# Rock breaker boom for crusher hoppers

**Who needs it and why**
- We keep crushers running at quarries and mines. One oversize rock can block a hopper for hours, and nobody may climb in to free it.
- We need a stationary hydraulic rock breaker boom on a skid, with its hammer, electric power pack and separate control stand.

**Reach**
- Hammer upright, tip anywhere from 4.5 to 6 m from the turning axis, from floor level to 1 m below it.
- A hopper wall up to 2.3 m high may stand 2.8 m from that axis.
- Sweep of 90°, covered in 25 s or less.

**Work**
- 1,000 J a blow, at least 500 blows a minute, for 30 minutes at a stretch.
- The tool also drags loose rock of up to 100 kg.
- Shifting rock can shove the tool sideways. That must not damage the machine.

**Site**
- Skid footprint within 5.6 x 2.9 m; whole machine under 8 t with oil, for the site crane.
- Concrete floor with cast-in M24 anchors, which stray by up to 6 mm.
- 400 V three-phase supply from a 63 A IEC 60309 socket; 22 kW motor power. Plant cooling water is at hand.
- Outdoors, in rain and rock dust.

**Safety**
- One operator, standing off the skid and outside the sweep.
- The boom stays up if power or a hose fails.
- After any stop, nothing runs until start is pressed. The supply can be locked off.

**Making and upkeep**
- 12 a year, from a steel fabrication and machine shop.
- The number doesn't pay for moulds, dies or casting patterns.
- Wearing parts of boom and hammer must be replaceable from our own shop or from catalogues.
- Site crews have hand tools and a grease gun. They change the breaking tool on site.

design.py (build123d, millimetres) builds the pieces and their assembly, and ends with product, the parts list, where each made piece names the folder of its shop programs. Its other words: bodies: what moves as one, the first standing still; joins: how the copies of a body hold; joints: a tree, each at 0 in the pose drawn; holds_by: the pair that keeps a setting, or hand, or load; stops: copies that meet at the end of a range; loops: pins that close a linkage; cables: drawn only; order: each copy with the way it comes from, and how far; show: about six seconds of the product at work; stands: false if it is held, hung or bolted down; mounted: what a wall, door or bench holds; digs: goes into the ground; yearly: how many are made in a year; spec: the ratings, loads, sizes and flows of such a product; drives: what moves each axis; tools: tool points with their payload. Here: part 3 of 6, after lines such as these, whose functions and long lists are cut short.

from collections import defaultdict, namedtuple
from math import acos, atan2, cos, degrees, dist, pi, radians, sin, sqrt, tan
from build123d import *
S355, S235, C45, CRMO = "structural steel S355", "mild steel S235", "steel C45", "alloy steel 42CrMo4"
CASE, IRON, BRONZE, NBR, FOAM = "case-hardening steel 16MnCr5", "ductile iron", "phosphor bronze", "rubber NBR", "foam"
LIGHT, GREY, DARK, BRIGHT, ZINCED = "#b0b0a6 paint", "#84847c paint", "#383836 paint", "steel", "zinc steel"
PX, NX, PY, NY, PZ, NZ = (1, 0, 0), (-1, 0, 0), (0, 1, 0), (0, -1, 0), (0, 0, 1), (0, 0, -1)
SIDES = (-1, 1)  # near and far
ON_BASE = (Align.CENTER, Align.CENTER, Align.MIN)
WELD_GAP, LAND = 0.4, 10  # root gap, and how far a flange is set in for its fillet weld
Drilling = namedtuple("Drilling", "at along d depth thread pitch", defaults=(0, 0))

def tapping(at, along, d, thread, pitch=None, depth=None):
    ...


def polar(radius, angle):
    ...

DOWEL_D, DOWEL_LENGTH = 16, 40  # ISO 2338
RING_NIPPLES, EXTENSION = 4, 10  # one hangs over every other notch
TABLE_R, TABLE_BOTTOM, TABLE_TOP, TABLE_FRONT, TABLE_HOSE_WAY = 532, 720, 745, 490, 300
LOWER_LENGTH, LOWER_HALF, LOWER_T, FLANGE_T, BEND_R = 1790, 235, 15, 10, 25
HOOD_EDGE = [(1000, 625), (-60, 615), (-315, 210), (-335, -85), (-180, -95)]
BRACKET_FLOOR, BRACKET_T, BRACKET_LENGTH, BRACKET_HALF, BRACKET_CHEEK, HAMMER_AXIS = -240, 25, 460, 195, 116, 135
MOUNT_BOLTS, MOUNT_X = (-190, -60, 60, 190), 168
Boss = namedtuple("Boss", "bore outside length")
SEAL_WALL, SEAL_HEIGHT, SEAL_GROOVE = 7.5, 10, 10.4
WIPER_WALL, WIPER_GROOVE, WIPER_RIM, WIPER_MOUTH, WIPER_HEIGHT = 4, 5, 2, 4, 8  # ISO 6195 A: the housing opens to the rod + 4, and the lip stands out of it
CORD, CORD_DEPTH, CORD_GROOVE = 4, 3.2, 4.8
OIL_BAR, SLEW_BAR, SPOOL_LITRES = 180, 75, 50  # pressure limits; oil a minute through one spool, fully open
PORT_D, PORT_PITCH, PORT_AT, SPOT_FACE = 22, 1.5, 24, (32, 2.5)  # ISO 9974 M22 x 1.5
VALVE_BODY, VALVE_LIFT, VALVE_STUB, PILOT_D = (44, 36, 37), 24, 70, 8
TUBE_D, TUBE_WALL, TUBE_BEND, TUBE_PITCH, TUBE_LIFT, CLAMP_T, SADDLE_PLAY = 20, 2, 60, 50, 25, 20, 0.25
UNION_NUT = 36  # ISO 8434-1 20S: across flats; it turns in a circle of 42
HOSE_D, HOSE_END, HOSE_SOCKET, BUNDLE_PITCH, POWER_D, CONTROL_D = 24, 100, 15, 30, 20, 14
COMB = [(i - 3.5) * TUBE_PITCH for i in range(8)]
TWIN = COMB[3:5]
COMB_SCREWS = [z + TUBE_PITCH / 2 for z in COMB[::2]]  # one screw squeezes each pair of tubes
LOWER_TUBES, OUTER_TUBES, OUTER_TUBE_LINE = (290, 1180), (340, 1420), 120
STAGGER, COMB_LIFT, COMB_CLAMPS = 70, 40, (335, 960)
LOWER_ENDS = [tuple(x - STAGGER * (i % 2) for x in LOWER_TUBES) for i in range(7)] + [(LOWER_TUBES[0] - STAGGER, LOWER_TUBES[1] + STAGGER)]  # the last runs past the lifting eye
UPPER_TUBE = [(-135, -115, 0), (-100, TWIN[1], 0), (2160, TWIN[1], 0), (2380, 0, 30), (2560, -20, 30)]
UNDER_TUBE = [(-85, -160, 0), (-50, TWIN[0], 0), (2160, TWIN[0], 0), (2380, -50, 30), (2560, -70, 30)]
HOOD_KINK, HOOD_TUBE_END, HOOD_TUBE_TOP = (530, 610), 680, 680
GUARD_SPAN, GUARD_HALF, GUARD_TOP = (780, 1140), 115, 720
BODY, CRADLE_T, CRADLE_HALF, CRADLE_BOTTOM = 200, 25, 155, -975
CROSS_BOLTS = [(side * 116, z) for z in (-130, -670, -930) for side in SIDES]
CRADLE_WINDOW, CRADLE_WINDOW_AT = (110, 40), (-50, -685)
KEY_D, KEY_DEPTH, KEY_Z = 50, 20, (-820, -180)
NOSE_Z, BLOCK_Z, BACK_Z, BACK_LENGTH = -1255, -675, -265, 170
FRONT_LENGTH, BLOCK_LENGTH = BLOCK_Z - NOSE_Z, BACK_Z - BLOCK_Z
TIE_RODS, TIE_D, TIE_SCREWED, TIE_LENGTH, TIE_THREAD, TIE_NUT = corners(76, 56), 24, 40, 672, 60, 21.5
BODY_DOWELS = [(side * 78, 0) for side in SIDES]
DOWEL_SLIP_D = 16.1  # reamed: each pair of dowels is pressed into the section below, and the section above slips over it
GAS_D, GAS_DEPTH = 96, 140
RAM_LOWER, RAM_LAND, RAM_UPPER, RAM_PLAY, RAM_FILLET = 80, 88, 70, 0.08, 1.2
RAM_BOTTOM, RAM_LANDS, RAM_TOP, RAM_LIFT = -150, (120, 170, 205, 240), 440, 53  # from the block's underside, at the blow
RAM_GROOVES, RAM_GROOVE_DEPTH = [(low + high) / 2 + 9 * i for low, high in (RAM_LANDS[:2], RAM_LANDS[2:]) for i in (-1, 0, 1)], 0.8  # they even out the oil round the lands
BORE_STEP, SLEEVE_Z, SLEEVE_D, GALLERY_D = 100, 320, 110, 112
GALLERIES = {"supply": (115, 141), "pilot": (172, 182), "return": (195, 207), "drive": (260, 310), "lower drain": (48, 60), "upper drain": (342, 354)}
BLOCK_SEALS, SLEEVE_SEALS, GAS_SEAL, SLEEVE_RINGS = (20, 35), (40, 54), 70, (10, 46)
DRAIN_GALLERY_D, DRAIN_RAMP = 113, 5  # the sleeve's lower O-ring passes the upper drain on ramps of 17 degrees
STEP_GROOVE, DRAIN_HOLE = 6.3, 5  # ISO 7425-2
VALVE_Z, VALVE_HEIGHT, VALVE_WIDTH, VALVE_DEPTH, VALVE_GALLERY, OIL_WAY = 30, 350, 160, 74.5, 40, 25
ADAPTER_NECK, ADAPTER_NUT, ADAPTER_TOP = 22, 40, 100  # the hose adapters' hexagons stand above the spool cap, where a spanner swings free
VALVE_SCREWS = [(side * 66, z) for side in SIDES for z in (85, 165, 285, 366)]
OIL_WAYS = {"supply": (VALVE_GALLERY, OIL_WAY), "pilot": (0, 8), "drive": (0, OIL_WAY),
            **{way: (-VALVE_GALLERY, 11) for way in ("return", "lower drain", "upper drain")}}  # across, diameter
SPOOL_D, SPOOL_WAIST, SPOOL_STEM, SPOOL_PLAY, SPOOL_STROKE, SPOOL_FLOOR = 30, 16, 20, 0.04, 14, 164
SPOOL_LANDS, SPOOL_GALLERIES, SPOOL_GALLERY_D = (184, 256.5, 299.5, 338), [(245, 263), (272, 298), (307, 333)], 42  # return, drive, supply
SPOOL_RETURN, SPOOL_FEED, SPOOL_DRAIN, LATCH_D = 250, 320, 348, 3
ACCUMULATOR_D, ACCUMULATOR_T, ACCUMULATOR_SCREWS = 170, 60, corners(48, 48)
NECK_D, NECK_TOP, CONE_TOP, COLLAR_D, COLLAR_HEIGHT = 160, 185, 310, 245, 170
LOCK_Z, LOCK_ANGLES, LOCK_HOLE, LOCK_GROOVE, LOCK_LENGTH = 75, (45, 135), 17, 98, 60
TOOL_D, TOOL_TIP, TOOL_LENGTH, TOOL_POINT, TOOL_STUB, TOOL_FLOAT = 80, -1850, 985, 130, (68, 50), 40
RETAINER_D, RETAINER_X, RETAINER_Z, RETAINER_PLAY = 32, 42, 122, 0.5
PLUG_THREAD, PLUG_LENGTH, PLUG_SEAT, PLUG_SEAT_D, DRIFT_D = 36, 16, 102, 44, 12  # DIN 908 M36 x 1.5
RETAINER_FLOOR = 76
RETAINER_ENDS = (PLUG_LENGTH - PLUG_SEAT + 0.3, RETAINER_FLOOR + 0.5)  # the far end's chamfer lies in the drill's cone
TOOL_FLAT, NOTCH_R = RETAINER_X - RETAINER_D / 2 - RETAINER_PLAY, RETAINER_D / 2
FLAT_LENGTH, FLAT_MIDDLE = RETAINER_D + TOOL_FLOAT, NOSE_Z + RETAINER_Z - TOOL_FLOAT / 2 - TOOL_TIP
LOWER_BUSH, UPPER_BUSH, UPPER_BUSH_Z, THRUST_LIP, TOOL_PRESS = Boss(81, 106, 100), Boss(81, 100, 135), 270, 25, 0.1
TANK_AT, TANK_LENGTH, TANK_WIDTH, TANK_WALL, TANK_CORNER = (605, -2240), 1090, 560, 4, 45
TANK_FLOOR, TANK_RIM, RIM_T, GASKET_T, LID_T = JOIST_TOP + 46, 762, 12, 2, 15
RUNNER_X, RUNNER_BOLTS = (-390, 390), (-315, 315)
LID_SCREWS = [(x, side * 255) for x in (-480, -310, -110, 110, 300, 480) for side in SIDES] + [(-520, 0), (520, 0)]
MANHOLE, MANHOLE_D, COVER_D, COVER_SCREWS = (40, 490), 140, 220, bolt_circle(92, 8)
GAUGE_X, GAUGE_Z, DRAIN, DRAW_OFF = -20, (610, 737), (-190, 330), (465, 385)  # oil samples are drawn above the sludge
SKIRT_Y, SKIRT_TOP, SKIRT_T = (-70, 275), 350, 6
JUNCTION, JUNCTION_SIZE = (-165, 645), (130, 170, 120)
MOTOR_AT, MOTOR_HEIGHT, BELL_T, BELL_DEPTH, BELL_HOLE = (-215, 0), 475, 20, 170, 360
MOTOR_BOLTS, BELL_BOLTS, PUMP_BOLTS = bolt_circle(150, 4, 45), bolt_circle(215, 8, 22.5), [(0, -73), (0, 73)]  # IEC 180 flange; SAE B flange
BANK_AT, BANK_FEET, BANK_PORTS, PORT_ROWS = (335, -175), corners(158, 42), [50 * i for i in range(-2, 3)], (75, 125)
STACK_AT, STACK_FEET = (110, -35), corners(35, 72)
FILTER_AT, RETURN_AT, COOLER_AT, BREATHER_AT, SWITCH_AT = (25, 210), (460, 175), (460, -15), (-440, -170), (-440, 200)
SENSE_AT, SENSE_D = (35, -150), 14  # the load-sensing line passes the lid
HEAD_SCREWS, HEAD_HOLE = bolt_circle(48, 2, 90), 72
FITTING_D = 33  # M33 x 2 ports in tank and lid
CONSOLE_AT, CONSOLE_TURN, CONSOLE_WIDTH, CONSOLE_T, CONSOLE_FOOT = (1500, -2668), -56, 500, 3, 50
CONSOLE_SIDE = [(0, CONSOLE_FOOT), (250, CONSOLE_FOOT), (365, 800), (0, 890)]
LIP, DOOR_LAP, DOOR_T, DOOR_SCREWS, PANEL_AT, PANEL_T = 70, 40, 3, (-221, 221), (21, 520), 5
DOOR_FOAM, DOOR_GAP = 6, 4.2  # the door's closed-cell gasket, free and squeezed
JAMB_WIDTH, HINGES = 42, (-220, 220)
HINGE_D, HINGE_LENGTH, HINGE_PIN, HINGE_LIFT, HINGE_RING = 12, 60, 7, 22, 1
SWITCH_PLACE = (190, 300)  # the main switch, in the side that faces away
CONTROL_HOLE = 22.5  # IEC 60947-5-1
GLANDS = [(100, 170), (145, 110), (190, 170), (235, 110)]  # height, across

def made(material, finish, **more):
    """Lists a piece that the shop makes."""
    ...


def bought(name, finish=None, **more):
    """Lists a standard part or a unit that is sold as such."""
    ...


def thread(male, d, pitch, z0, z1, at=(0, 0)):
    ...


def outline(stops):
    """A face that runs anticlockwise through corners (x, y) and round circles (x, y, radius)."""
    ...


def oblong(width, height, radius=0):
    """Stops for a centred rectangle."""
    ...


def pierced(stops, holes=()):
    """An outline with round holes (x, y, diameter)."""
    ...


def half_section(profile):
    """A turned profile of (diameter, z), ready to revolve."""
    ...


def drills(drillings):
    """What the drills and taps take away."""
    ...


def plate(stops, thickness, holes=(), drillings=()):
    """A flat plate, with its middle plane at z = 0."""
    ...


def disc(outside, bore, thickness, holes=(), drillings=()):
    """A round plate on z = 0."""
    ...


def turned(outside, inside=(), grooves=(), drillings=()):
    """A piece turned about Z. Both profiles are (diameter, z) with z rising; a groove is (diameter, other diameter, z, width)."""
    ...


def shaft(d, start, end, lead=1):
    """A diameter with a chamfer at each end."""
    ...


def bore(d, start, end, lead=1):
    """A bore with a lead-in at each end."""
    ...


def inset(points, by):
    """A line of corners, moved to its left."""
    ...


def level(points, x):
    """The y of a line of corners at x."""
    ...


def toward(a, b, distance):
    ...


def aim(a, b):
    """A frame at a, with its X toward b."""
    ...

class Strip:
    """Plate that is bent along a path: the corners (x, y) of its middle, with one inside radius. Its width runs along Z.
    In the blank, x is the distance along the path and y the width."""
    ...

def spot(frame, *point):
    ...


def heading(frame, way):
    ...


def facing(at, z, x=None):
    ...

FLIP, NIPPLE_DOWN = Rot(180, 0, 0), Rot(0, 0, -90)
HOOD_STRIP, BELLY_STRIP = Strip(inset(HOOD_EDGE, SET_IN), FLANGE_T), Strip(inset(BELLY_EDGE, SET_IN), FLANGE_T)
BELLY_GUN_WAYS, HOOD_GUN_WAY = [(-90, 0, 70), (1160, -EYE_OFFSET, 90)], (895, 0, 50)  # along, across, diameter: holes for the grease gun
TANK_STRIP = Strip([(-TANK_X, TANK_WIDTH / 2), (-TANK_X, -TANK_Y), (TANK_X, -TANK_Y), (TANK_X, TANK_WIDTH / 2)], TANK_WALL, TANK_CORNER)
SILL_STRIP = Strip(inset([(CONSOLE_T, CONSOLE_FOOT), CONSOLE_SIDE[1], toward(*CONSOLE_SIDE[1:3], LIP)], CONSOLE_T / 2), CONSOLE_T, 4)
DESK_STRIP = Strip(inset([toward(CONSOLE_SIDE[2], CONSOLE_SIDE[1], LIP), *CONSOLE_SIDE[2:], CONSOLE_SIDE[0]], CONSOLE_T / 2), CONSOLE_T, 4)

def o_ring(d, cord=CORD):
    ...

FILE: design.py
@bought("ORING 105x4")
def make_o_ring_105():
    return o_ring(105)


@bought("ORING 103x4")
def make_o_ring_103():
    return o_ring(103)


@bought("ORING 79x4")
def make_o_ring_79():
    return o_ring(79)


@bought("ORING 69x4")
def make_o_ring_69():
    return o_ring(69)


@bought("ORING 29x2.5")
def make_o_ring_29():
    return o_ring(29, 2.5)


@bought("ORING 17x2.5")
def make_o_ring_17():
    return o_ring(17, 2.5)


def banjo_valve():
    with BuildPart() as part:
        Cylinder(SPOT_FACE[0] / 2 - 1, 3, align=ON_BASE)
        with Locations((0, 0, 3)):
            Box(*VALVE_BODY, align=ON_BASE)
        with BuildSketch():
            Circle(PORT_D / 2)
        extrude(amount=-12)
        with BuildSketch(Plane.XY.offset(40)):
            RegularPolygon(13.5, 6, major_radius=False)
        extrude(amount=8)
        with BuildSketch(Plane.YZ):
            with Locations((0, VALVE_LIFT)):
                Circle(15)
        extrude(amount=VALVE_STUB)
    return part.part


BANJO = dict(finish=ZINCED, material="steel", grams=750, threads=[thread(True, PORT_D, PORT_PITCH, 0, -12)])


@bought("banjo counterbalance valve M22 x 1.5 with seal, set to 210 bar, pilot ratio 4, 90 l/min, with hose tail and two pilot ports", **BANJO)
def make_holding_valve():
    return banjo_valve()


@bought(f"banjo brake and relief valve M22 x 1.5 with seal, 350 bar body, set to {SLEW_BAR} bar, with refill check, hose tail and two pilot ports", **BANJO)
def make_slew_valve():
    """It sits in the cylinder's port, so the slew yields to a side load with the spool shut: the oil goes to the tank, and the other side refills from it."""
    return banjo_valve()


# ======== Oil lines

def bent_tube(points):
    with BuildPart() as part:
        with BuildLine() as path:
            here = Vector(points[0])
            for before, corner, after in zip(points, points[1:], points[2:]):
                way, onward = (Vector(corner) - Vector(before)).normalized(), (Vector(after) - Vector(corner)).normalized()
                setback = TUBE_BEND * tan(radians(way.get_angle(onward) / 2))
                Line(here, Vector(corner) - way * setback)
                here = Vector(corner) + onward * setback
                TangentArc(Vector(corner) - way * setback, here, tangent=way)
            Line(here, points[-1])
        with BuildSketch(Plane(points[0], z_dir=Vector(points[1]) - Vector(points[0]))):
            Circle(TUBE_D / 2)
            Circle(TUBE_D / 2 - TUBE_WALL, mode=Mode.SUBTRACT)
        sweep(path=path.wire())
    return part.part


def handed(points, side):
    return [(x, y, side * z) for x, y, z in points]

HOOD_LINE = inset(HOOD_EDGE[:3], LAND - TUBE_LIFT)
HOOD_TUBE = [(*toward(HOOD_LINE[1], HOOD_LINE[2], 240), 0), (*HOOD_LINE[1], 0), (HOOD_KINK[0], level(HOOD_LINE[:2], HOOD_KINK[0]), 0),
             (HOOD_KINK[1], HOOD_TUBE_TOP, 0), (HOOD_TUBE_END, HOOD_TUBE_TOP, 0)]


@made(S235, LIGHT)
def make_lower_tube():
    return disc(TUBE_D, TUBE_D - 2 * TUBE_WALL, LOWER_TUBES[1] - LOWER_TUBES[0])


@made(S235, LIGHT)
def make_long_lower_tube():
    return disc(TUBE_D, TUBE_D - 2 * TUBE_WALL, LOWER_ENDS[-1][1] - LOWER_ENDS[-1][0])


@made(S235, LIGHT)
def make_outer_tube():
    return disc(TUBE_D, TUBE_D - 2 * TUBE_WALL, OUTER_TUBES[1] - OUTER_TUBES[0])


@made(S235, LIGHT)
def make_hammer_feed_tube():
    return bent_tube(handed(UPPER_TUBE, -1))


@made(S235, LIGHT)
def make_hammer_return_tube():
    return bent_tube(handed(UNDER_TUBE, -1))


@made(S235, LIGHT)
def make_tilt_out_tube():
    return bent_tube(handed(UPPER_TUBE, 1))


@made(S235, LIGHT)
def make_tilt_in_tube():
    return bent_tube(handed(UNDER_TUBE, 1))


@made(S235, LIGHT)
def make_hood_tube():
    return bent_tube(HOOD_TUBE)


def clamp_holes(screws, saddle):
    return [tapping((x, -0.5, 0), NY, 8, 17) if saddle else Drilling((x, -0.5, 0), NY, 9, TUBE_LIFT) for x in screws]


def clamp_half(tubes, screws, saddle, lift=TUBE_LIFT):
    """Half of a tube clamp, below the tubes' centre line; the halves stand 1 apart, so that the screws squeeze."""
    with BuildPart() as part:
        with BuildSketch():
            with Locations((0, -0.5)):
                Rectangle(2 * tubes[-1] + TUBE_PITCH, lift - 0.5, align=(Align.CENTER, Align.MAX))
            with Locations([(x, SADDLE_PLAY * saddle) for x in tubes]):
                Circle(TUBE_D / 2 + SADDLE_PLAY * saddle, mode=Mode.SUBTRACT)
        extrude(amount=CLAMP_T / 2, both=True)
        add(drills(clamp_holes(screws, saddle)), mode=Mode.SUBTRACT)
    return part.part


@made(S355, LIGHT)
def make_comb_saddle():
    return clamp_half(COMB, COMB_SCREWS, True, COMB_LIFT)


@made(S355, LIGHT)
def make_comb_cap():
    return clamp_half(COMB, COMB_SCREWS, False)


@made(S355, LIGHT)
def make_twin_saddle():
    return clamp_half(TWIN, [0], True)


@made(S355, LIGHT)
def make_twin_cap():
    return clamp_half(TWIN, [0], False)


HOOP_STRIP = Strip([(-82, 0), (-82, 78), (82, 78), (82, 0)], 4, 8)


def hose_hoop_blank():
    return HOOP_STRIP.plain(40)


@made(S235, GREY)
def make_hose_hoop():
    return HOOP_STRIP.fold(hose_hoop_blank())


GUARD = aim(*[(x, level(HOOD_STRIP.path[:2], x) + FLANGE_T / 2) for x in GUARD_SPAN])
GUARD_HEIGHT = GUARD_TOP - round(GUARD.position.Y)
GUARD_STRIP = Strip([(-GUARD_HALF, 0), (-GUARD_HALF, GUARD_HEIGHT), (GUARD_HALF, GUARD_HEIGHT), (GUARD_HALF, 0)], 5, 15)


def hose_guard_blank():
    return GUARD_STRIP.plain(GUARD_SPAN[1] - GUARD_SPAN[0], [(GUARD_STRIP.length / 2, sum(GUARD_SPAN) / 2 - HOOD_GUN_WAY[0] - LAND, HOOD_GUN_WAY[2])])


@made(S235, LIGHT)
def make_hose_guard():
    """Covers the elbow cylinder's hoses at the hood's mouth."""
    return GUARD_STRIP.fold(hose_guard_blank())


def grommet(hole, plate_t):
    """It lies on the plate's middle plane."""
    return turned(shaft(hole + 12, -plate_t / 2 - 4, plate_t / 2 + 4), bore(hole - 8, -plate_t / 2 - 4, plate_t / 2 + 4, 2), [(hole + 13, hole, -plate_t / 2, plate_t)])


@bought("edge guard ring for a 300 hole in 25 plate", "black rubber", material=NBR, grams=200)
def make_table_grommet():
    return grommet(TABLE_HOSE_WAY, TABLE_TOP - TABLE_BOTTOM)


def hose_union(standpipe):
    with BuildPart() as part:
        for z, height in ((-HOSE_SOCKET, 24), (14, 10), (29, 22)):
            with BuildSketch(Plane.XY.offset(z)):
                RegularPolygon(UNION_NUT / 2, 6, major_radius=False)
            extrude(amount=height)
        with Locations((0, 0, 0), (0, 0, HOSE_END / 2 + standpipe)):  # body and ferrule
            Cylinder(15.5, HOSE_END / 2, align=ON_BASE)
        Cylinder(TUBE_D / 2, HOSE_END + standpipe, align=ON_BASE)
        with BuildSketch():
            Circle(TUBE_D / 2)
        extrude(amount=-HOSE_SOCKET, mode=Mode.SUBTRACT)
        Hole(8)
    return part.part


@bought("ISO 8434-1 cutting-ring union 20S with crimped hose tail", ZINCED, material="steel", grams=420)
def make_hose_union():
    return hose_union(0)


@bought("ISO 8434-1 cutting-ring union 20S with crimped hose tail on a long standpipe", ZINCED, material="steel", grams=480)
def make_long_hose_union():
    return hose_union(STAGGER)


# ======== Hammer

@made(S355, DARK)
def make_cradle_plate():
    edge = [(CRADLE_HALF - 5, CRADLE_BOTTOM), (CRADLE_HALF, -700), (CRADLE_HALF, -250), (BRACKET_LENGTH / 2 - LAND, -CRADLE_T)]
    holes = [*((*at, 22) for at in CROSS_BOLTS), *((0, z, KEY_D) for z in KEY_Z)]
    with BuildPart() as part:
        add(plate([*edge, *((-y, z) for y, z in reversed(edge))], CRADLE_T, holes))
        with BuildSketch():
            with Locations(CRADLE_WINDOW_AT):
                SlotOverall(*CRADLE_WINDOW, rotation=90)
        extrude(amount=CRADLE_T, both=True, mode=Mode.SUBTRACT)
    return part.part


@made(S355, DARK)
def make_cradle_flange():
    inner, half = BODY / 2 - LAND, BRACKET_LENGTH / 2
    return plate([(inner, -half), (BRACKET_HALF - 15, 15 - half, 15), (BRACKET_HALF - 15, half - 15, 15), (inner, half)], CRADLE_T, [(MOUNT_X, y, 22) for y in MOUNT_BOLTS])


@made(S355, DARK)
def make_cradle_gusset():
    return plate([(0, 0), (0, -115), (10, -115), (60, -10), (60, 0)], 15)


CRADLE_KEY = shaft(KEY_D - 0.3, 0, CRADLE_T + KEY_DEPTH + 10)


@made(S355, DARK)
def make_cradle_key():
    return turned(CRADLE_KEY)


def tie_holes(length):
    """Drilled from both ends."""
    return [Drilling((*at, z), way, TIE_D + 1, length / 2 + 1) for z, way in ((length, NZ), (0, PZ)) for at in TIE_RODS]


def key_pockets(z):
    return [Drilling((side * BODY / 2, 0, z), (-side, 0, 0), KEY_D, KEY_DEPTH) for side in SIDES]


def dowel_holes(z, way, d):
    return [Drilling((*at, z), way, d, DOWEL_LENGTH / 2 + 1) for at in BODY_DOWELS]


FRONT_DOWELS, BACK_DOWELS = dowel_holes(FRONT_LENGTH, NZ, DOWEL_D), dowel_holes(0, PZ, DOWEL_SLIP_D)
BLOCK_DOWELS = dowel_holes(0, PZ, DOWEL_SLIP_D) + dowel_holes(BLOCK_LENGTH, NZ, DOWEL_D)
BACK_HEAD_HOLES = [*BACK_DOWELS, *tie_holes(BACK_LENGTH), *key_pockets(KEY_Z[1] - BACK_Z), tapping((0, BODY / 2, 90), NY, 16, 15, 1.5, 60)]


@made(CRMO, DARK)
def make_back_head():
    with BuildPart() as part:
        Box(BODY, BODY, BACK_LENGTH, align=ON_BASE)
        Cylinder(GAS_D / 2, GAS_DEPTH, align=ON_BASE, mode=Mode.SUBTRACT)  # nitrogen at 22 bar
        for cut in drills(BACK_HEAD_HOLES):
            add(cut, mode=Mode.SUBTRACT)
    return part.part


OIL_PORTS = [(x, sum(GALLERIES[way]) / 2, d) for way, (x, d) in OIL_WAYS.items()]
BLOCK_BORE = [(RAM_LOWER + WIPER_MOUTH, 0), (RAM_LOWER + WIPER_MOUTH, WIPER_RIM + WIPER_GROOVE), (RAM_LOWER, WIPER_RIM + WIPER_GROOVE), (RAM_LOWER, BORE_STEP - 1.5), (RAM_LOWER + 3, BORE_STEP),
              (RAM_LAND, BORE_STEP), (RAM_LAND, SLEEVE_Z - 1), (RAM_LAND + 2, SLEEVE_Z), (SLEEVE_D, SLEEVE_Z), (SLEEVE_D, BLOCK_LENGTH - 3), (SLEEVE_D + 2, BLOCK_LENGTH)]
BLOCK_GROOVES = [(RAM_LOWER + 2 * WIPER_WALL, WIPER_RIM, WIPER_RIM + WIPER_GROOVE), *((RAM_LOWER + 2 * SEAL_WALL, z, z + STEP_GROOVE) for z in BLOCK_SEALS),
                 *((GALLERY_D, *span) for way, span in GALLERIES.items() if way != "upper drain")]
DRAIN_LOW, DRAIN_HIGH = GALLERIES["upper drain"]
DRAIN_GALLERY = [(SLEEVE_D, DRAIN_LOW - DRAIN_RAMP), (DRAIN_GALLERY_D, DRAIN_LOW), (DRAIN_GALLERY_D, DRAIN_HIGH), (SLEEVE_D, DRAIN_HIGH + DRAIN_RAMP)]
ACCUMULATOR = facing((0, BODY / 2, OIL_PORTS[0][1]), PY, PX)
BLOCK_HOLES = [*BLOCK_DOWELS, *tie_holes(BLOCK_LENGTH), *(Drilling((x, -BODY / 2, z), PY, d, 82 if x else 55) for x, z, d in OIL_PORTS),
               *(tapping((x, -BODY / 2, z), PY, 12, 20) for x, z in VALVE_SCREWS),
               Drilling(spot(ACCUMULATOR), NY, OIL_WAY, 55), *(tapping(spot(ACCUMULATOR, *at), NY, 12, 20) for at in ACCUMULATOR_SCREWS)]


@made(CRMO, DARK)
def make_cylinder_block():
    """Its sides are milled from oversize bar; the two that valve block and accumulator seal on are ground flat after hardening."""
    with BuildPart() as part:
        Box(BODY, BODY, BLOCK_LENGTH, align=ON_BASE)
        revolve(half_section([(0, 0), *BLOCK_BORE, (0, BLOCK_LENGTH)]), Axis.Z, mode=Mode.SUBTRACT)
        add(turned(DRAIN_GALLERY), mode=Mode.SUBTRACT)
        for d, low, high in BLOCK_GROOVES:
            with Locations((0, 0, low)):
                Cylinder(d / 2, high - low, align=ON_BASE, mode=Mode.SUBTRACT)
        for cut in drills(BLOCK_HOLES):
            add(cut, mode=Mode.SUBTRACT)
    return part.part


FRONT_NECK = [(NECK_D - 4, 0), (NECK_D, 2), (NECK_D, NECK_TOP), (286, CONE_TOP)]
FRONT_BORE = [(LOWER_BUSH.outside + 2, 0), (LOWER_BUSH.outside, 1), (LOWER_BUSH.outside, LOWER_BUSH.length), (UPPER_BUSH.outside + 1, LOWER_BUSH.length),
              (UPPER_BUSH.outside + 1, UPPER_BUSH_Z - 2), (UPPER_BUSH.outside, UPPER_BUSH_Z), (UPPER_BUSH.outside, UPPER_BUSH_Z + UPPER_BUSH.length),
              (RAM_LOWER + 4, UPPER_BUSH_Z + UPPER_BUSH.length), (RAM_LOWER + 4, FRONT_LENGTH)]
TOOL_GREASE = tapping((0, BODY / 2, UPPER_BUSH_Z - 15), NY, 10, 9, 1, 52)
FRONT_HOLES = [*FRONT_DOWELS, *(tapping((*at, FRONT_LENGTH), NZ, TIE_D, TIE_SCREWED + 8) for at in TIE_RODS), *key_pockets(KEY_Z[0] - NOSE_Z), TOOL_GREASE,
               *(Drilling((*polar(NECK_D / 2, a), LOCK_Z), (*polar(-1, a), 0), LOCK_HOLE, 30) for a in LOCK_ANGLES)]
RETAINER_HOLES = [Drilling((side * RETAINER_X, -BODY / 2, RETAINER_Z), PY, RETAINER_D, BODY) for side in SIDES]


@made(CRMO, DARK, threads=[thread(False, TIE_D, 3, FRONT_LENGTH, FRONT_LENGTH - TIE_SCREWED - 8, at) for at in TIE_RODS])
def make_front_head():
    with BuildPart() as part:
        Box(BODY, BODY, FRONT_LENGTH, align=ON_BASE)
        revolve(half_section([*FRONT_NECK, (FRONT_NECK[-1][0], FRONT_LENGTH), *reversed(FRONT_BORE)]), Axis.Z, mode=Mode.INTERSECT)
        for cut in drills(FRONT_HOLES + RETAINER_HOLES):
            add(cut, mode=Mode.SUBTRACT)
    return part.part


@made(CRMO, "blackened steel", threads=[thread(True, TIE_D, 3, 0, TIE_THREAD), thread(True, TIE_D, 3, TIE_LENGTH, TIE_LENGTH - TIE_THREAD)])
def make_tie_rod():
    return disc(TIE_D, 0, TIE_LENGTH)


RAM_STEPS = list(zip((RAM_LOWER, RAM_LAND, RAM_LOWER - 2, RAM_LAND, RAM_UPPER), (RAM_BOTTOM, *RAM_LANDS), (*RAM_LANDS, RAM_TOP)))


@made(CASE, BRIGHT)
def make_hammer_piston():
    """Supply oil under the lower land (1060 mm2) lifts it against the gas. At 52 mm that land uncovers the pilot gallery, and the spool lets oil onto the
    upper shoulder (2230 mm2). 12 mm before the blow the waist drains the pilot again. Worked out for 85 l/min at 140 bar from the pump: 9.5 m/s, 1000 J, 570 blows a minute."""
    with BuildPart() as part:
        for d, low, high in RAM_STEPS:
            with Locations((0, 0, low)):
                Cylinder((d - RAM_PLAY) / 2, high - low, align=ON_BASE)
        rims = part.edges().filter_by(GeomType.CIRCLE).sort_by(Axis.Z)
        chamfer([rims[0], rims[-1]], 3)
        roots = [rim for rim in part.edges().filter_by(GeomType.CIRCLE) if round(rim.arc_center.Z) in RAM_LANDS and rim.radius < RAM_LOWER / 2]
        fillet(roots, RAM_FILLET)
        with Locations([(0, 0, z) for z in RAM_GROOVES]):
            Torus(RAM_LAND / 2 - RAM_GROOVE_DEPTH + RAM_FILLET, RAM_FILLET, mode=Mode.SUBTRACT)
    return part.part


SLEEVE_LENGTH = BLOCK_LENGTH - SLEEVE_Z
GAS_RING = SLEEVE_LENGTH - CORD_DEPTH  # the step for the O-ring that shuts the gas in
SLEEVE_DRAIN = (DRAIN_LOW - SLEEVE_Z, DRAIN_HIGH - DRAIN_LOW)
SLEEVE = dict(outside=[*shaft(SLEEVE_D - 0.06, 0, SLEEVE_LENGTH)[:2], (SLEEVE_D - 0.06, SLEEVE_LENGTH)], inside=bore(RAM_UPPER, 0, SLEEVE_LENGTH, 1.5),
              grooves=[*((SLEEVE_D, SLEEVE_D - 2 * CORD_DEPTH, z, CORD_GROOVE) for z in SLEEVE_RINGS), (SLEEVE_D, SLEEVE_D - 2 * CORD_GROOVE, GAS_RING, CORD_GROOVE),
                       *((RAM_UPPER - 1, RAM_UPPER + 2 * SEAL_WALL, z, STEP_GROOVE) for z in (*SLEEVE_SEALS, GAS_SEAL)),
                       (RAM_UPPER - 1, RAM_UPPER + 6, *SLEEVE_DRAIN), (SLEEVE_D, SLEEVE_D - 4, *SLEEVE_DRAIN)],
              drillings=[Drilling((side * (SLEEVE_D / 2 - 2), 0, SLEEVE_DRAIN[0] + SLEEVE_DRAIN[1] / 2), (-side, 0, 0), DRAIN_HOLE, 20) for side in SIDES])


@made(CRMO, BRIGHT)
def make_seal_sleeve():
    return turned(**SLEEVE)


LOWER_BUSH_PROFILES = (shaft(LOWER_BUSH.outside + TOOL_PRESS, 0, LOWER_BUSH.length), bore(LOWER_BUSH.bore, 0, LOWER_BUSH.length, 2),
                       [(LOWER_BUSH.outside + 1, LOCK_GROOVE, LOCK_Z - LOCK_HOLE / 2, LOCK_HOLE)])
UPPER_BUSH_PROFILES = (shaft(UPPER_BUSH.outside + TOOL_PRESS, 0, UPPER_BUSH.length),
                       [(UPPER_BUSH.bore + 4, 0), (UPPER_BUSH.bore, 2), (UPPER_BUSH.bore, UPPER_BUSH.length - THRUST_LIP),
                        (TOOL_STUB[0] + 2, UPPER_BUSH.length - THRUST_LIP), (TOOL_STUB[0] + 2, UPPER_BUSH.length)])


@made(CASE, BRIGHT)
def make_lower_tool_bush():
    return turned(*LOWER_BUSH_PROFILES)


@made(CASE, BRIGHT)
def make_upper_tool_bush():
    return turned(*UPPER_BUSH_PROFILES)


TOOL_PROFILE = [(16, 0), (56, 60), (TOOL_D, TOOL_POINT), (TOOL_D, TOOL_LENGTH - TOOL_STUB[1]), (TOOL_STUB[0], TOOL_LENGTH - TOOL_STUB[1]),
                (TOOL_STUB[0], TOOL_LENGTH - 3), (TOOL_STUB[0] - 6, TOOL_LENGTH)]


@made(CRMO, "blackened steel")
def make_moil_point():
    with BuildPart() as part:
        revolve(half_section([(0, 0), *TOOL_PROFILE, (0, TOOL_LENGTH)]), Axis.Z)
        with BuildSketch(Plane.XZ):  # the notches' ends fit the retainers, on 620 mm2 each
            with Locations([(side * (TOOL_FLAT + RETAINER_D), FLAT_MIDDLE) for side in SIDES]):
                RectangleRounded(2 * RETAINER_D, FLAT_LENGTH, NOTCH_R)
        extrude(amount=TOOL_D, both=True, mode=Mode.SUBTRACT)
    return part.part


RETAINER = shaft(RETAINER_D - 0.2, *RETAINER_ENDS)


@made(CRMO, BRIGHT)
def make_tool_retainer():
    return turned(RETAINER)


COLLAR_SCREWS = [facing((*polar(COLLAR_D / 2, a), LOCK_Z), (*polar(1, a), 0)) for a in LOCK_ANGLES]
PLUG_SEATS = [facing((side * RETAINER_X, -PLUG_SEAT, RETAINER_Z), NY) for side in SIDES]
RETAINER_WAYS = [hole for at in PLUG_SEATS for hole in (Drilling(spot(at), PY, RETAINER_D + 1, PLUG_SEAT + RETAINER_FLOOR), tapping(spot(at), PY, PLUG_THREAD, PLUG_LENGTH + 3, 1.5),
                                                        Drilling(spot(at, 0, 0, -PLUG_SEAT - RETAINER_FLOOR), PY, DRIFT_D, COLLAR_D / 2 - RETAINER_FLOOR))]
NOSE_COLLAR = dict(outside=[(COLLAR_D - 8, 0), (COLLAR_D, 4), (COLLAR_D, COLLAR_HEIGHT - 30), (COLLAR_D - 60, COLLAR_HEIGHT)], inside=bore(NECK_D + 0.2, 0, COLLAR_HEIGHT),
                   drillings=[tapping(tuple(at.position), heading(at, NZ), 16, 48) for at in COLLAR_SCREWS])


@made(S355, DARK)
def make_nose_collar():
    """Its two set screws pass through the neck into the lower bush's groove, and so lock both. It stays on while the tool is changed:
    the retainers are drifted out through its two plugged holes."""
    with BuildPart() as part:
        add(turned(**NOSE_COLLAR))
        for cut in drills(RETAINER_WAYS):
            add(cut, mode=Mode.SUBTRACT)
        with Locations(PLUG_SEATS):
            Cylinder(PLUG_SEAT_D / 2, COLLAR_D / 2 - PLUG_SEAT, align=ON_BASE, mode=Mode.SUBTRACT)
    return part.part


@bought("screw plug DIN908 M36x1.5, steel, hexagon socket 19", ZINCED, material=S235, grams=146, threads=[thread(True, PLUG_THREAD, 1.5, 0, -PLUG_LENGTH)])
def make_retainer_plug():
    with BuildPart() as part:
        Cylinder(21, 5, align=ON_BASE)
        revolve(shank(PLUG_THREAD, PLUG_LENGTH), Axis.Z)
        with BuildSketch(Plane.XY.offset(5)):
            RegularPolygon(9.5, 6, major_radius=False)
        extrude(amount=-10.5, mode=Mode.SUBTRACT)
    return part.part


VALVE_TOP = VALVE_Z + VALVE_HEIGHT
RING_POCKETS, POCKET_DEPTH = [(x, z, 34 if d == OIL_WAY else 22) for x, z, d in OIL_PORTS], 2  # for the O-ring round each oil way
CROSS_DRILLINGS = [tapping((side * VALVE_WIDTH / 2, 0, z), (-side, 0, 0), d, 17, pitch, VALVE_WIDTH / 2 - short)
                   for side, z, d, pitch, short in ((1, SPOOL_FEED, 27, 2, 16), (-1, SPOOL_RETURN, 27, 2, 20), (-1, SPOOL_DRAIN, 14, 1.5, 10))]
CROSS_DRILLINGS += [tapping((-VALVE_GALLERY, 0, VALVE_Z), PZ, 14, 15, 1.5, 100)]  # from the lower drain up to the return
VALVE_HOLES = [*(tapping((side * VALVE_GALLERY, 0, VALVE_TOP), NZ, 27, 16, 2, VALVE_TOP - GALLERIES["supply"][0] + 2) for side in SIDES), *CROSS_DRILLINGS,  # ISO 9974 M27 x 2
               *(Drilling((x, VALVE_DEPTH / 2, z), NY, min(d, OIL_WAY - 1), VALVE_DEPTH / 2) for x, z, d in OIL_PORTS),
               *(Drilling((x, -VALVE_DEPTH / 2, z), PY, 13, VALVE_DEPTH + 1) for x, z in VALVE_SCREWS)]
CAP_THREAD, CAP_FLATS, CAP_RELIEF = 33, 36, (29.2, 3.4)  # the thread's relief holds the O-ring
SPOOL_BORE = [(SPOOL_D, SPOOL_LANDS[0] - 2), (SPOOL_D - 5, SPOOL_FLOOR)]  # the spool's foot stops on a flat floor
CAP_SEAT = [tapping((0, 0, VALVE_TOP), NZ, CAP_THREAD, 19, 2, 22), Drilling((0, 0, VALVE_TOP), NZ, CAP_THREAD + 0.1, 3)]


@made(C45, GREY, threads=[thread(False, CAP_THREAD, 2, VALVE_TOP - 3, VALVE_TOP - 19)])
def make_valve_block():
    with BuildPart() as part:
        with Locations((0, 0, VALVE_Z)):
            Box(VALVE_WIDTH, VALVE_DEPTH, VALVE_HEIGHT, align=ON_BASE)
        for d, floor in SPOOL_BORE:
            with Locations((0, 0, floor)):
                Cylinder(d / 2, VALVE_TOP - floor, align=ON_BASE, mode=Mode.SUBTRACT)
        for low, high in SPOOL_GALLERIES:
            with Locations((0, 0, low)):
                Cylinder(SPOOL_GALLERY_D / 2, high - low, align=ON_BASE, mode=Mode.SUBTRACT)
        for cut in drills(VALVE_HOLES + CAP_SEAT):
            add(cut, mode=Mode.SUBTRACT)
        with BuildSketch(Plane.XZ.offset(-VALVE_DEPTH / 2)):
            for x, z, d in RING_POCKETS:
                with Locations((x, z)):
                    Circle(d / 2)
        extrude(amount=POCKET_DEPTH, mode=Mode.SUBTRACT)
    return part.part


SPOOL_TIP = SPOOL_LANDS[-1] + SPOOL_STROKE + 12
SPOOL_STEPS = list(zip((SPOOL_WAIST, SPOOL_D - SPOOL_PLAY, SPOOL_WAIST, SPOOL_D - SPOOL_PLAY, SPOOL_STEM - SPOOL_PLAY), (SPOOL_FLOOR, *SPOOL_LANDS), (*SPOOL_LANDS, SPOOL_TIP)))
SPOOL_HOLES = [Drilling((0, 0, SPOOL_TIP), NZ, 12, SPOOL_TIP - SPOOL_FEED + 14), Drilling((SPOOL_D / 2, 0, SPOOL_FEED - SPOOL_STROKE / 2), NX, 10, SPOOL_D),
               Drilling((0, 0, SPOOL_FLOOR), PZ, 10, SPOOL_LANDS[1] + 8 - SPOOL_FLOOR), Drilling((SPOOL_WAIST / 2, 0, OIL_PORTS[1][1]), NX, 5, SPOOL_WAIST),
               Drilling((SPOOL_WAIST / 2, 0, SPOOL_LANDS[1] + 5), NX, LATCH_D, SPOOL_WAIST / 2)]


@made(CASE, BRIGHT)
def make_spool():
    """Supply oil, led through it to the end of its stem, pushes it down: then its waist drains the drive gallery. Pilot oil under it lifts it: then the waist
    feeds that gallery. The fine hole from the waist to its foot keeps it where it is while the piston covers the pilot gallery."""
    return turned([(d, z) for d, low, high in SPOOL_STEPS for z in (low, high)], drillings=SPOOL_HOLES)


CAP_FOOT, CAP_TOP = SPOOL_LANDS[-1] + SPOOL_STROKE, VALVE_TOP + 16
CAP_OUTSIDE = [(SPOOL_D - 1, CAP_FOOT), (SPOOL_D - SPOOL_PLAY, CAP_FOOT + 0.5), (SPOOL_D - SPOOL_PLAY, VALVE_TOP - 16), (CAP_THREAD, VALVE_TOP - 14.5), (CAP_THREAD, VALVE_TOP)]
CAP_INSIDE = [(SPOOL_STEM + 2, CAP_FOOT), (SPOOL_STEM, CAP_FOOT + 1), (SPOOL_STEM, VALVE_TOP)]


@made(C45, "blackened steel", threads=[thread(True, CAP_THREAD, 2, VALVE_TOP - CAP_RELIEF[1], VALVE_TOP - 16)])
def make_spool_cap():
    with BuildPart() as part:
        add(turned(CAP_OUTSIDE, CAP_INSIDE, [(CAP_THREAD + 1, CAP_RELIEF[0], VALVE_TOP - CAP_RELIEF[1], CAP_RELIEF[1])]))
        with BuildSketch(Plane.XY.offset(VALVE_TOP)):
            RegularPolygon(CAP_FLATS / 2, 6, major_radius=False)
        extrude(amount=CAP_TOP - VALVE_TOP)
    return part.part


@bought("flanged diaphragm accumulator for breakers, 0.5 l, 250 bar, nitrogen at 60 bar, with its O-ring", DARK, material="steel", grams=8500)
def make_accumulator():
    """Stores the pump's oil on the upstroke, and gives it back for the blow"""
    screws = [Drilling((*at, ACCUMULATOR_T), NZ, 13, ACCUMULATOR_T + 1) for at in ACCUMULATOR_SCREWS]
    return turned([(ACCUMULATOR_D, 0), (ACCUMULATOR_D, ACCUMULATOR_T), (112, ACCUMULATOR_T), (90, 76), (24, 80), (24, 90)], drillings=screws)


def fitting(d, screwed, flats, height, top=(), way=0):
    """A screw-in fitting: thread below z = 0, then a hexagon, then a turned top."""
    with BuildPart() as part:
        with BuildSketch():
            RegularPolygon(flats / 2, 6, major_radius=False)
        extrude(amount=height)
        with BuildSketch():
            Circle(d / 2)
        extrude(amount=-screwed)
        if top:
            revolve(half_section([(0, height), (top[0][0], height), *top, (0, top[-1][1])]), Axis.Z)
        if way:
            Hole(way / 2)
    return part.part


@bought("screw plug M14 x 1.5 with seal, 400 bar", ZINCED, material="steel", grams=28, threads=[thread(True, 14, 1.5, 0, -12)])
def make_small_plug():
    return fitting(14, 12, 19, 6)


@bought("screw plug M27 x 2 with seal, 400 bar", ZINCED, material="steel", grams=130, threads=[thread(True, 27, 2, 0, -14)])
def make_gallery_plug():
    return fitting(27, 14, 32, 10)


@bought("long stud adapter M27 x 2 with swivel nut and crimped hose tail, 315 bar", ZINCED, material="steel", grams=420, threads=[thread(True, 27, 2, 0, -12)])
def make_port_adapter():
    with BuildPart() as part:
        add(turned([(27, -12), (27, 0), (32, 0), (32, 4), (26, 7), (26, ADAPTER_NUT), (30, ADAPTER_NUT), (30, ADAPTER_TOP)]))
        for z, height in ((ADAPTER_NECK, 14), (ADAPTER_NUT, 20)):
            with BuildSketch(Plane.XY.offset(z)):
                RegularPolygon(16, 6, major_radius=False)
            extrude(amount=height)
        Hole(8)
    return part.part


@bought("nitrogen charging valve M16 x 1.5 with cap", ZINCED, material="steel", grams=60, threads=[thread(True, 16, 1.5, 0, -12)])
def make_gas_valve():
    return fitting(16, 12, 22, 8, [(14, 24)])


NIPPLE_HEAD = [(0, 3), (6, 3), (4.9, 4.4), (4.9, 5.8), (6.5, 6.8), (6.5, 7.9), (3.2, 10.5), (2, 10.5), (2, 9.5), (0, 9.5)]


@bought("grease nipple M10x1, DIN 71412 A, straight", ZINCED, material=ZINCED, grams=6.1, threads=[thread(True, 10, 1, -5.5, 0)])
def make_grease_nipple():
    with BuildPart() as part:
        revolve(shank(10, 5.5), Axis.Z)
        with BuildSketch():
            RegularPolygon(5.5, 6, major_radius=False, rotation=30)
        extrude(amount=3)
        revolve(half_section(NIPPLE_HEAD), Axis.Z)
        with Locations((0, 0, 9.6)):
            Sphere(0.9)
        with Locations((0, 0, -5.5)):
            Cylinder(1.25, 8.5, align=ON_BASE, mode=Mode.SUBTRACT)
    return part.part


@bought("grease nipple M10x1, DIN 71412 C, 90 degrees", ZINCED, material=ZINCED, grams=14.2, threads=[thread(True, 10, 1, -5.5, 0)])
def make_angled_nipple():
    with BuildPart() as part:
        revolve(shank(10, 5.5), Axis.Z)
        with BuildSketch():
            RegularPolygon(5.5, 6, major_radius=False, rotation=30)
        extrude(amount=14)
        with Locations(facing((2.5, 0, 9), PX)):
            add(Solid.revolve(half_section(NIPPLE_HEAD).face(), 360, Axis.Z))
        with Locations((0, 0, -5.5)):
            Cylinder(1.25, 14.5, align=ON_BASE, mode=Mode.SUBTRACT)
    return part.part


@bought("grease nipple extension M10 x 1, male and female, 17 long", ZINCED, material="steel", grams=9, threads=[thread(True, 10, 1, 0, -7), thread(False, 10, 1, EXTENSION, EXTENSION - 7.5)])
def make_nipple_extension():
    with BuildPart() as part:
        add(fitting(10, 7, 13, EXTENSION, way=4))
        with Locations((0, 0, EXTENSION)):
            Hole(5, 7.5)
    return part.part


# ======== Power pack

TANK_HEIGHT = TANK_RIM - TANK_FLOOR
TANK_MIDDLE = TANK_FLOOR + TANK_HEIGHT / 2
TANK_PLAN = [*oblong(TANK_LENGTH + 8, TANK_WIDTH + 8, TANK_CORNER + 8)[:2], *oblong(TANK_LENGTH + 8, TANK_WIDTH + 8, 4)[2:]]
DRAIN_BOSS = Boss(FITTING_D, 60, 24)


def tank_shell_blank():
    gauge = [(TANK_STRIP.length / 2 + GAUGE_X, z - TANK_MIDDLE, 13) for z in GAUGE_Z]
    drain = (TANK_STRIP.length - TANK_WIDTH / 2 + DRAIN[0], DRAIN[1] - TANK_MIDDLE, FITTING_D + 3)
    draw_off = (TANK_STRIP.length / 2 + DRAW_OFF[0], DRAW_OFF[1] - TANK_MIDDLE, FITTING_D + 3)
    return TANK_STRIP.plain(TANK_HEIGHT, [(TANK_WIDTH / 2 - MANHOLE[0], MANHOLE[1] - TANK_MIDDLE, MANHOLE_D), *gauge, drain, draw_off])


@made(S235, GREY)
def make_tank_shell():
    return TANK_STRIP.fold(tank_shell_blank())


@made(S235, GREY)
def make_tank_front():
    return plate(oblong(TANK_LENGTH - 2 * TANK_WALL, TANK_HEIGHT), TANK_WALL)


@made(S235, GREY)
def make_tank_skirt():
    """A kick plate on the walkway's side."""
    return plate(oblong(SKIRT_Y[1] - SKIRT_Y[0], SKIRT_TOP - TANK_FLOOR), SKIRT_T)


@made(S235, GREY)
def make_tank_floor():
    return plate(TANK_PLAN, 6)


@made(S235, GREY)
def make_tank_runner():
    return plate(oblong(80, 690), 20, [(0, y, 18) for y in RUNNER_BOLTS])


@made(S235, GREY)
def make_tank_baffle():
    return plate(oblong(TANK_WIDTH - 2 * TANK_WALL, 300), TANK_WALL, [(side * 190, -90, 90) for side in SIDES])


RIM_HOLES = [tapping((*at, RIM_T / 2), NZ, 8, RIM_T + 3) for at in LID_SCREWS]


def tank_frame(thickness, holes=(), drillings=()):
    with BuildPart() as part:
        add(plate(TANK_PLAN, thickness, holes, drillings))
        extrude(outline(oblong(TANK_LENGTH - 84, TANK_WIDTH - 84, 20)), amount=thickness, both=True, mode=Mode.SUBTRACT)
    return part.part


@made(S235, GREY)
def make_tank_rim():
    return tank_frame(RIM_T, drillings=RIM_HOLES)


@made(NBR, "black rubber")
def make_lid_gasket():
    return tank_frame(GASKET_T, [(*at, 9) for at in LID_SCREWS])


def about(centre, points):
    return [(centre[0] + x, centre[1] + y) for x, y in points]

VALVE_FEET = about(BANK_AT, BANK_FEET) + about(STACK_AT, STACK_FEET) + about(RETURN_AT, HEAD_SCREWS) + about(COOLER_AT, HEAD_SCREWS)
LID_CLEARANCE = [Drilling((*at, LID_T / 2), NZ, 9, LID_T + 1) for at in LID_SCREWS]
LID_HOLES = [*(tapping((*at, LID_T / 2), NZ, 12, LID_T + 4) for at in about(MOTOR_AT, BELL_BOLTS)), *(tapping((*at, LID_T / 2), NZ, 10, LID_T + 3) for at in VALVE_FEET),
             *(tapping((*at, LID_T / 2), NZ, FITTING_D, LID_T + 4, 2) for at in (FILTER_AT, BREATHER_AT, SWITCH_AT)), tapping((*SENSE_AT, LID_T / 2), NZ, SENSE_D, LID_T + 3, 1.5)]


@made(S235, GREY)
def make_tank_lid():
    return plate(TANK_PLAN, LID_T, [(*MOTOR_AT, BELL_HOLE), (*RETURN_AT, HEAD_HOLE), (*COOLER_AT, HEAD_HOLE)], LID_HOLES + LID_CLEARANCE)


PAD_T = 25
PAD_HOLES = [tapping((*at, PAD_T), NZ, 8, 16) for at in COVER_SCREWS]


@made(S235, GREY)
def make_cover_pad():
    return disc(COVER_D, MANHOLE_D, PAD_T, drillings=PAD_HOLES)


@made(NBR, "black rubber")
def make_cover_gasket():
    return disc(COVER_D, MANHOLE_D, GASKET_T, [(*at, 9) for at in COVER_SCREWS])


@made(S235, GREY)
def make_tank_cover():
    return disc(COVER_D, 0, 6, [(*at, 9) for at in COVER_SCREWS])


DRAIN_HOLES = [tapping((0, 0, DRAIN_BOSS.length), NZ, FITTING_D, DRAIN_BOSS.length + 4, 2)]


@made(S235, GREY)
def make_drain_boss():
    return disc(DRAIN_BOSS.outside, 0, DRAIN_BOSS.length, drillings=DRAIN_HOLES)


JUNCTION_EARS = [(0, side * (JUNCTION_SIZE[1] / 2 + 14)) for side in SIDES]
BOX_PAD_HOLES = [tapping((*at, 10), NZ, 8, 14) for at in JUNCTION_EARS]


@made(S235, GREY)
def make_box_pad():
    return plate(oblong(50, JUNCTION_SIZE[1] + 54), 20, drillings=BOX_PAD_HOLES)


@bought("magnetic drain plug M33 x 2 with seal", DARK, material="steel", grams=280, threads=[thread(True, FITTING_D, 2, 0, -16)])
def make_drain_plug():
    return fitting(FITTING_D, 16, 41, 16)


@bought("oil level gauge with thermometer, 127 mm centres, M12 studs", "white plastic", material="aluminium", grams=190,
        threads=[thread(True, 12, 1.75, 0, -20, (0, y)) for y in (0, GAUGE_Z[1] - GAUGE_Z[0])])
def make_sight_glass():
    centres = GAUGE_Z[1] - GAUGE_Z[0]
    with BuildPart() as part:
        extrude(outline([(0, 0, 12), (0, centres, 12)]), amount=18)
        with BuildSketch():
            with Locations((0, 0), (0, centres)):
                Circle(6)
        extrude(amount=-20)
    return part.part


MOTOR_SHAFT, PUMP_SHAFT = (48, 14), (32, 10)  # diameter, key width


def keyed(d, key, play=0):
    with BuildSketch() as sketch:
        Circle((d + play) / 2)
        with Locations((d / 2, 0)):
            Rectangle(7 + play, key + play)
    return sketch.sketch


TERMINAL_BOX = Rot(0, 0, 100) * Pos(205, 0, 160)


@bought("IEC induction motor 180L, flange mounted, 22 kW, 1470 rpm, 400 V, 42 A, IP55", DARK, material="cast iron", grams=170000)
def make_motor():
    with BuildPart() as part:
        revolve(half_section([(0, -5), (250, -5), (250, 0), (350, 0), (350, 22), (260, 22), (260, 45), (296, 65), (296, 410), (362, 410), (362, MOTOR_HEIGHT + 10),
                              (250, MOTOR_HEIGHT + 14), (160, MOTOR_HEIGHT + 60), (0, MOTOR_HEIGHT + 60)]), Axis.Z)
        fillet(part.edges().filter_by(GeomType.CIRCLE).sort_by(Axis.Z)[-1], 90)
        with BuildSketch(Plane.XY.offset(75)):  # cooling fins
            with PolarLocations(158, 36):
                Rectangle(34, 7)
        extrude(amount=335)
        with Locations(TERMINAL_BOX):
            Box(110, 150, 150)
        extrude(keyed(*MOTOR_SHAFT), amount=-110)
        with Locations(MOTOR_BOLTS):
            Cylinder(9.25, 22, align=ON_BASE, mode=Mode.SUBTRACT)
    return part.part


@bought("bell housing, IEC 180 to SAE B, with tank flange and seals", DARK, material="aluminium", grams=12000,
        threads=[thread(False, 12, 1.75, -BELL_DEPTH, 22 - BELL_DEPTH, at) for at in PUMP_BOLTS])
def make_bell_housing():
    with BuildPart() as part:
        revolve(half_section([(101.7, -BELL_DEPTH), (200, -BELL_DEPTH), (255, 0), (465, 0), (465, BELL_T), (250.1, BELL_T), (250.1, 12), (232, 12),
                              (180, 22 - BELL_DEPTH), (101.7, 22 - BELL_DEPTH)]), Axis.Z)
        for holes, d, z in ((MOTOR_BOLTS, 18, 0), (BELL_BOLTS, 13.5, 0), (PUMP_BOLTS, 12, -BELL_DEPTH)):
            with Locations([(*at, z) for at in holes]):
                Cylinder(d / 2, 22, align=ON_BASE, mode=Mode.SUBTRACT)
    return part.part


@bought("curved-tooth gear coupling with nylon sleeve, keyed bores 48 and 32, 280 N m", "#e8e0c0 plastic", material="steel", grams=3200)
def make_coupling():
    with BuildPart() as part:
        revolve(half_section([(0, -52), (70, -52), (70, -28), (100, -28), (100, 22), (78, 22), (78, 60), (0, 60)]), Axis.Z)
        extrude(keyed(*MOTOR_SHAFT), amount=60, mode=Mode.SUBTRACT)
        extrude(Pos(0, 0, -5) * keyed(*PUMP_SHAFT, 0.05), amount=-50, mode=Mode.SUBTRACT)
    return part.part


PUMP_LENGTH, PUMP_OUTLET, PUMP_SENSE = 230, (100, 0, -190), (115, 0, -90)


@bought("variable axial piston pump 60 cm3, 85 l/min, 250 bar, load sensing, cut off at 180 bar, power limiter set to 22 kW, SAE B flange", DARK, material="cast iron", grams=24000,
        threads=[thread(False, 48, 2, -PUMP_LENGTH, 24 - PUMP_LENGTH)])
def make_pump():
    """It gives only the oil that the valves ask for: 85 l/min up to 140 bar, falling to 66 l/min at 180 bar, and so never takes over the motor's 143 N m."""
    with BuildPart() as part:
        extrude(pierced([(*PUMP_BOLTS[0], 16), (0, 0, 60), (*PUMP_BOLTS[1], 16), (0, 0, 60)], [(*at, 13.5) for at in PUMP_BOLTS]), amount=-BELL_T)
        extrude(outline(oblong(160, 120, 40)), amount=-PUMP_LENGTH)
        with Locations(PUMP_SENSE):  # its regulator
            Box(45, 50, 100, align=(Align.MAX, Align.CENTER, Align.CENTER))
        Cylinder(50.8, 9, align=ON_BASE)
        extrude(keyed(*PUMP_SHAFT), amount=72)
        with BuildSketch(Plane.YZ):
            with Locations(PUMP_OUTLET[1:]):
                Circle(16)
        extrude(amount=PUMP_OUTLET[0])
        with Locations((0, 0, -PUMP_LENGTH)):
            Cylinder(24, 24, align=ON_BASE, mode=Mode.SUBTRACT)
    return part.part


@bought("suction strainer M48 x 2, 125 micron, 130 l/min", ZINCED, material="steel", grams=500, threads=[thread(True, 48, 2, 0, -18)])
def make_strainer():
    return fitting(48, 18, 60, 14, [(110, 90)])


@bought("pressure filter 10 micron, 110 l/min, 250 bar, bulkhead inlet M33 x 2", DARK, material="steel", grams=5500, threads=[thread(True, FITTING_D, 2, 0, -30)])
def make_pressure_filter():
    return fitting(FITTING_D, 30, 70, 90, [(70, 230), (40, 250)])


@bought("bulkhead union M14 x 1.5 with seal and two hose tails, 315 bar", ZINCED, material="steel", grams=70, threads=[thread(True, SENSE_D, 1.5, 0, -30)])
def make_sense_union():
    return fitting(SENSE_D, 30, 19, 8, [(12, 30)], 4)


@bought("filler breather M33 x 2, 10 micron", DARK, material="steel", grams=200, threads=[thread(True, FITTING_D, 2, 0, -14)])
def make_breather():
    return fitting(FITTING_D, 14, 41, 10, [(62, 30), (45, 38)])


@bought("float and 85 C temperature switch M33 x 2, 24 V 2 A", DARK, material="brass", grams=450, threads=[thread(True, FITTING_D, 2, 0, -14)])
def make_oil_switch():
    with BuildPart() as part:
        add(fitting(FITTING_D, 14, 41, 10, [(30, 35)]))
        revolve(half_section([(0, -190), (28, -190), (28, -160), (10, -160), (10, 0), (0, 0)]), Axis.Z)
    return part.part


def tank_insert(depth):
    """A cartridge that hangs in the oil from a two-screw flange, which has its own seal."""
    with BuildPart() as part:
        extrude(pierced([(*HEAD_SCREWS[1], 12), (0, 0, 42), (*HEAD_SCREWS[0], 12), (0, 0, 42)], [(*at, 11) for at in HEAD_SCREWS]), amount=10)
        revolve(half_section([(0, -depth), (HEAD_HOLE - 2, -depth), (HEAD_HOLE - 2, 45), (50, 55), (0, 55)]), Axis.Z)
    return part.part


@bought("tank-top return filter 8 micron, 120 l/min", DARK, material="aluminium", grams=1800)
def make_return_filter():
    return tank_insert(330)


@bought("in-tank oil cooler, water-cooled, 10 kW, with two 19 mm hose tails", DARK, material="copper", grams=5000)
def make_oil_cooler():
    """The plant's cooling water is connected to the two tails."""
    with BuildPart() as part:
        add(tank_insert(450))
        with BuildSketch(Plane.XY.offset(55)):
            with Locations((0, -15), (0, 15)):
                Circle(9.5)
                Circle(7, mode=Mode.SUBTRACT)
        extrude(amount=40)
    return part.part


PLUG_RAIL_Z = 112
VALVE_FACE = 100  # from the middle of bank or stack to the ends of its hose tails


@bought("load-sensing proportional sectional valve, 5 spools of 50 l/min with work ports open to tank in neutral, 24 V 30 W solenoids wired to one plug rail, "
        "relief 180 bar, slew section limited to 75 bar", DARK, material="cast iron", grams=42000)
def make_valve_bank():
    with BuildPart() as part:
        extrude(pierced(oblong(340, 120), [(*at, 11) for at in BANK_FEET]), amount=10)
        Box(290, 110, 190, align=ON_BASE)
        with Locations([(x, 0, 0) for x in BANK_PORTS]):
            Box(46, 120, 215, align=ON_BASE)
            Cylinder(20, 250, align=ON_BASE)
        with BuildSketch(Plane.XZ):  # solenoids
            with Locations([(x, 150) for x in BANK_PORTS]):
                Circle(21)
        extrude(amount=125)
        with Locations((0, -95, PLUG_RAIL_Z)):
            Box(250, 40, 22, align=ON_BASE)
        with BuildSketch(Plane.XZ):  # work ports
            with Locations([(x, z) for x in BANK_PORTS for z in PORT_ROWS]):
                Circle(15)
        extrude(amount=-VALVE_FACE)
    return part.part


STACK_HEIGHT = 450


@bought("hammer valve stack: load-sensing flow and firing valves, 24 V 30 W solenoids, 100 l/min, relief 160 bar, two shut-off cocks", DARK, material="cast iron", grams=34000)
def make_hammer_valve():
    with BuildPart() as part:
        extrude(pierced(oblong(100, 168), [(*at, 11) for at in STACK_FEET]), amount=10)
        Box(90, 110, STACK_HEIGHT, align=ON_BASE)
        with Locations([(0, 0, z) for z in (50, 140, 230, 320, 410)]):
            Box(100, 120, 72)
        for z, length in ((235, 200), (325, 280), (415, 280)):  # relief valve and solenoids
            with Locations(facing((0, 0, z), PX)):
                add(turned([(36, 0), (36, 90), (62, 90), (62, length - 45), (22, length - 40), (22, length)]))
        with BuildSketch(Plane.XZ):
            with Locations([(0, z) for z in PORT_ROWS]):
                Circle(15)
        extrude(amount=-VALVE_FACE)
    return part.part


BOX_GLANDS = [(x, z) for x in (-35, 35) for z in (45, 95)]


@bought("steel terminal box 130 x 170 x 120, IP65, 400 V 63 A, with terminals, earth stud and eight cable glands", DARK, material="steel", grams=2400)
def make_junction_box():
    with BuildPart() as part:
        extrude(outline(oblong(*JUNCTION_SIZE[:2], 6)), amount=JUNCTION_SIZE[2])
        extrude(pierced([(*at, 12) for at in JUNCTION_EARS], [(*at, 9) for at in JUNCTION_EARS]), amount=8)
        with BuildSketch(Plane.XZ):
            with Locations(BOX_GLANDS):
                RegularPolygon(15, 6)
        extrude(amount=JUNCTION_SIZE[1] / 2 + 20, both=True)
    return part.part


# ======== Console

DOOR_LENGTH, DOOR_WIDTH = dist(*CONSOLE_SIDE[1:3]) - 2 * (LIP - DOOR_LAP), CONSOLE_WIDTH - 2 * HINGE_D
DOOR = aim(toward(*CONSOLE_SIDE[1:3], dist(*CONSOLE_SIDE[1:3]) / 2), CONSOLE_SIDE[2]) * Rot(90, 0, 0)  # X up the front, Z outward
DOOR_HOLES = [(end * (DOOR_LENGTH - DOOR_LAP) / 2, y) for end in (-1, 1, 0) for y in DOOR_SCREWS]
SILL_HOLES, DESK_HOLES = ([Drilling(spot(DOOR, *at), heading(DOOR, NZ), 6.4, CONSOLE_T + 1) for at in half] for half in (DOOR_HOLES[:2], DOOR_HOLES[2:4]))
DOOR_STUD = DOOR * Pos(-240, -90, DOOR_GAP) * FLIP
DESK = aim(CONSOLE_SIDE[3], CONSOLE_SIDE[2]) * Rot(-90, 0, 0)  # X down the slope, Z outward
CONTROLS = {"left": (210, -160), "right": (210, 160), "knee": (210, 0), "stop all": (100, -170), "start": (80, -60), "stop": (80, 20), "lamp": (80, 120)}


@made(S235, GREY)
def make_console_side():
    return plate(CONSOLE_SIDE, CONSOLE_T)


@made(S235, GREY)
def make_switch_side():
    return plate(CONSOLE_SIDE, CONSOLE_T, [(*SWITCH_PLACE, CONTROL_HOLE)])


def console_desk_blank():
    desk, back = (DESK_STRIP.plane(flat[0]) for flat in DESK_STRIP.flats[1:])
    controls = [(*tuple(desk.to_local_coords(Vector(spot(DESK, *at))))[:2], CONTROL_HOLE) for at in CONTROLS.values()]
    glands = [(*tuple(back.to_local_coords(Vector(0, *at)))[:2], 32.5) for at in GLANDS]
    return DESK_STRIP.plain(CONSOLE_WIDTH - 2 * CONSOLE_T, controls + glands)


@made(S235, GREY)
def make_console_desk():
    with BuildPart() as part:
        add(DESK_STRIP.fold(console_desk_blank()))
        add(drills(DESK_HOLES), mode=Mode.SUBTRACT)
    return part.part


def console_floor_blank():
    return SILL_STRIP.plain(CONSOLE_WIDTH - 2 * CONSOLE_T)


@made(S235, GREY)
def make_console_floor():
    with BuildPart() as part:
        add(SILL_STRIP.fold(console_floor_blank()))
        add(drills(SILL_HOLES), mode=Mode.SUBTRACT)
    return part.part


@made(S235, GREY)
def make_console_door():
    return plate(oblong(DOOR_LENGTH, DOOR_WIDTH, 5), DOOR_T, [(*at, 6) for at in DOOR_HOLES])


DOORWAY = (DOOR_LENGTH - 2 * DOOR_LAP, CONSOLE_WIDTH - 2 * (CONSOLE_T + JAMB_WIDTH))
JAMB_Y = (DOORWAY[1] + JAMB_WIDTH) / 2
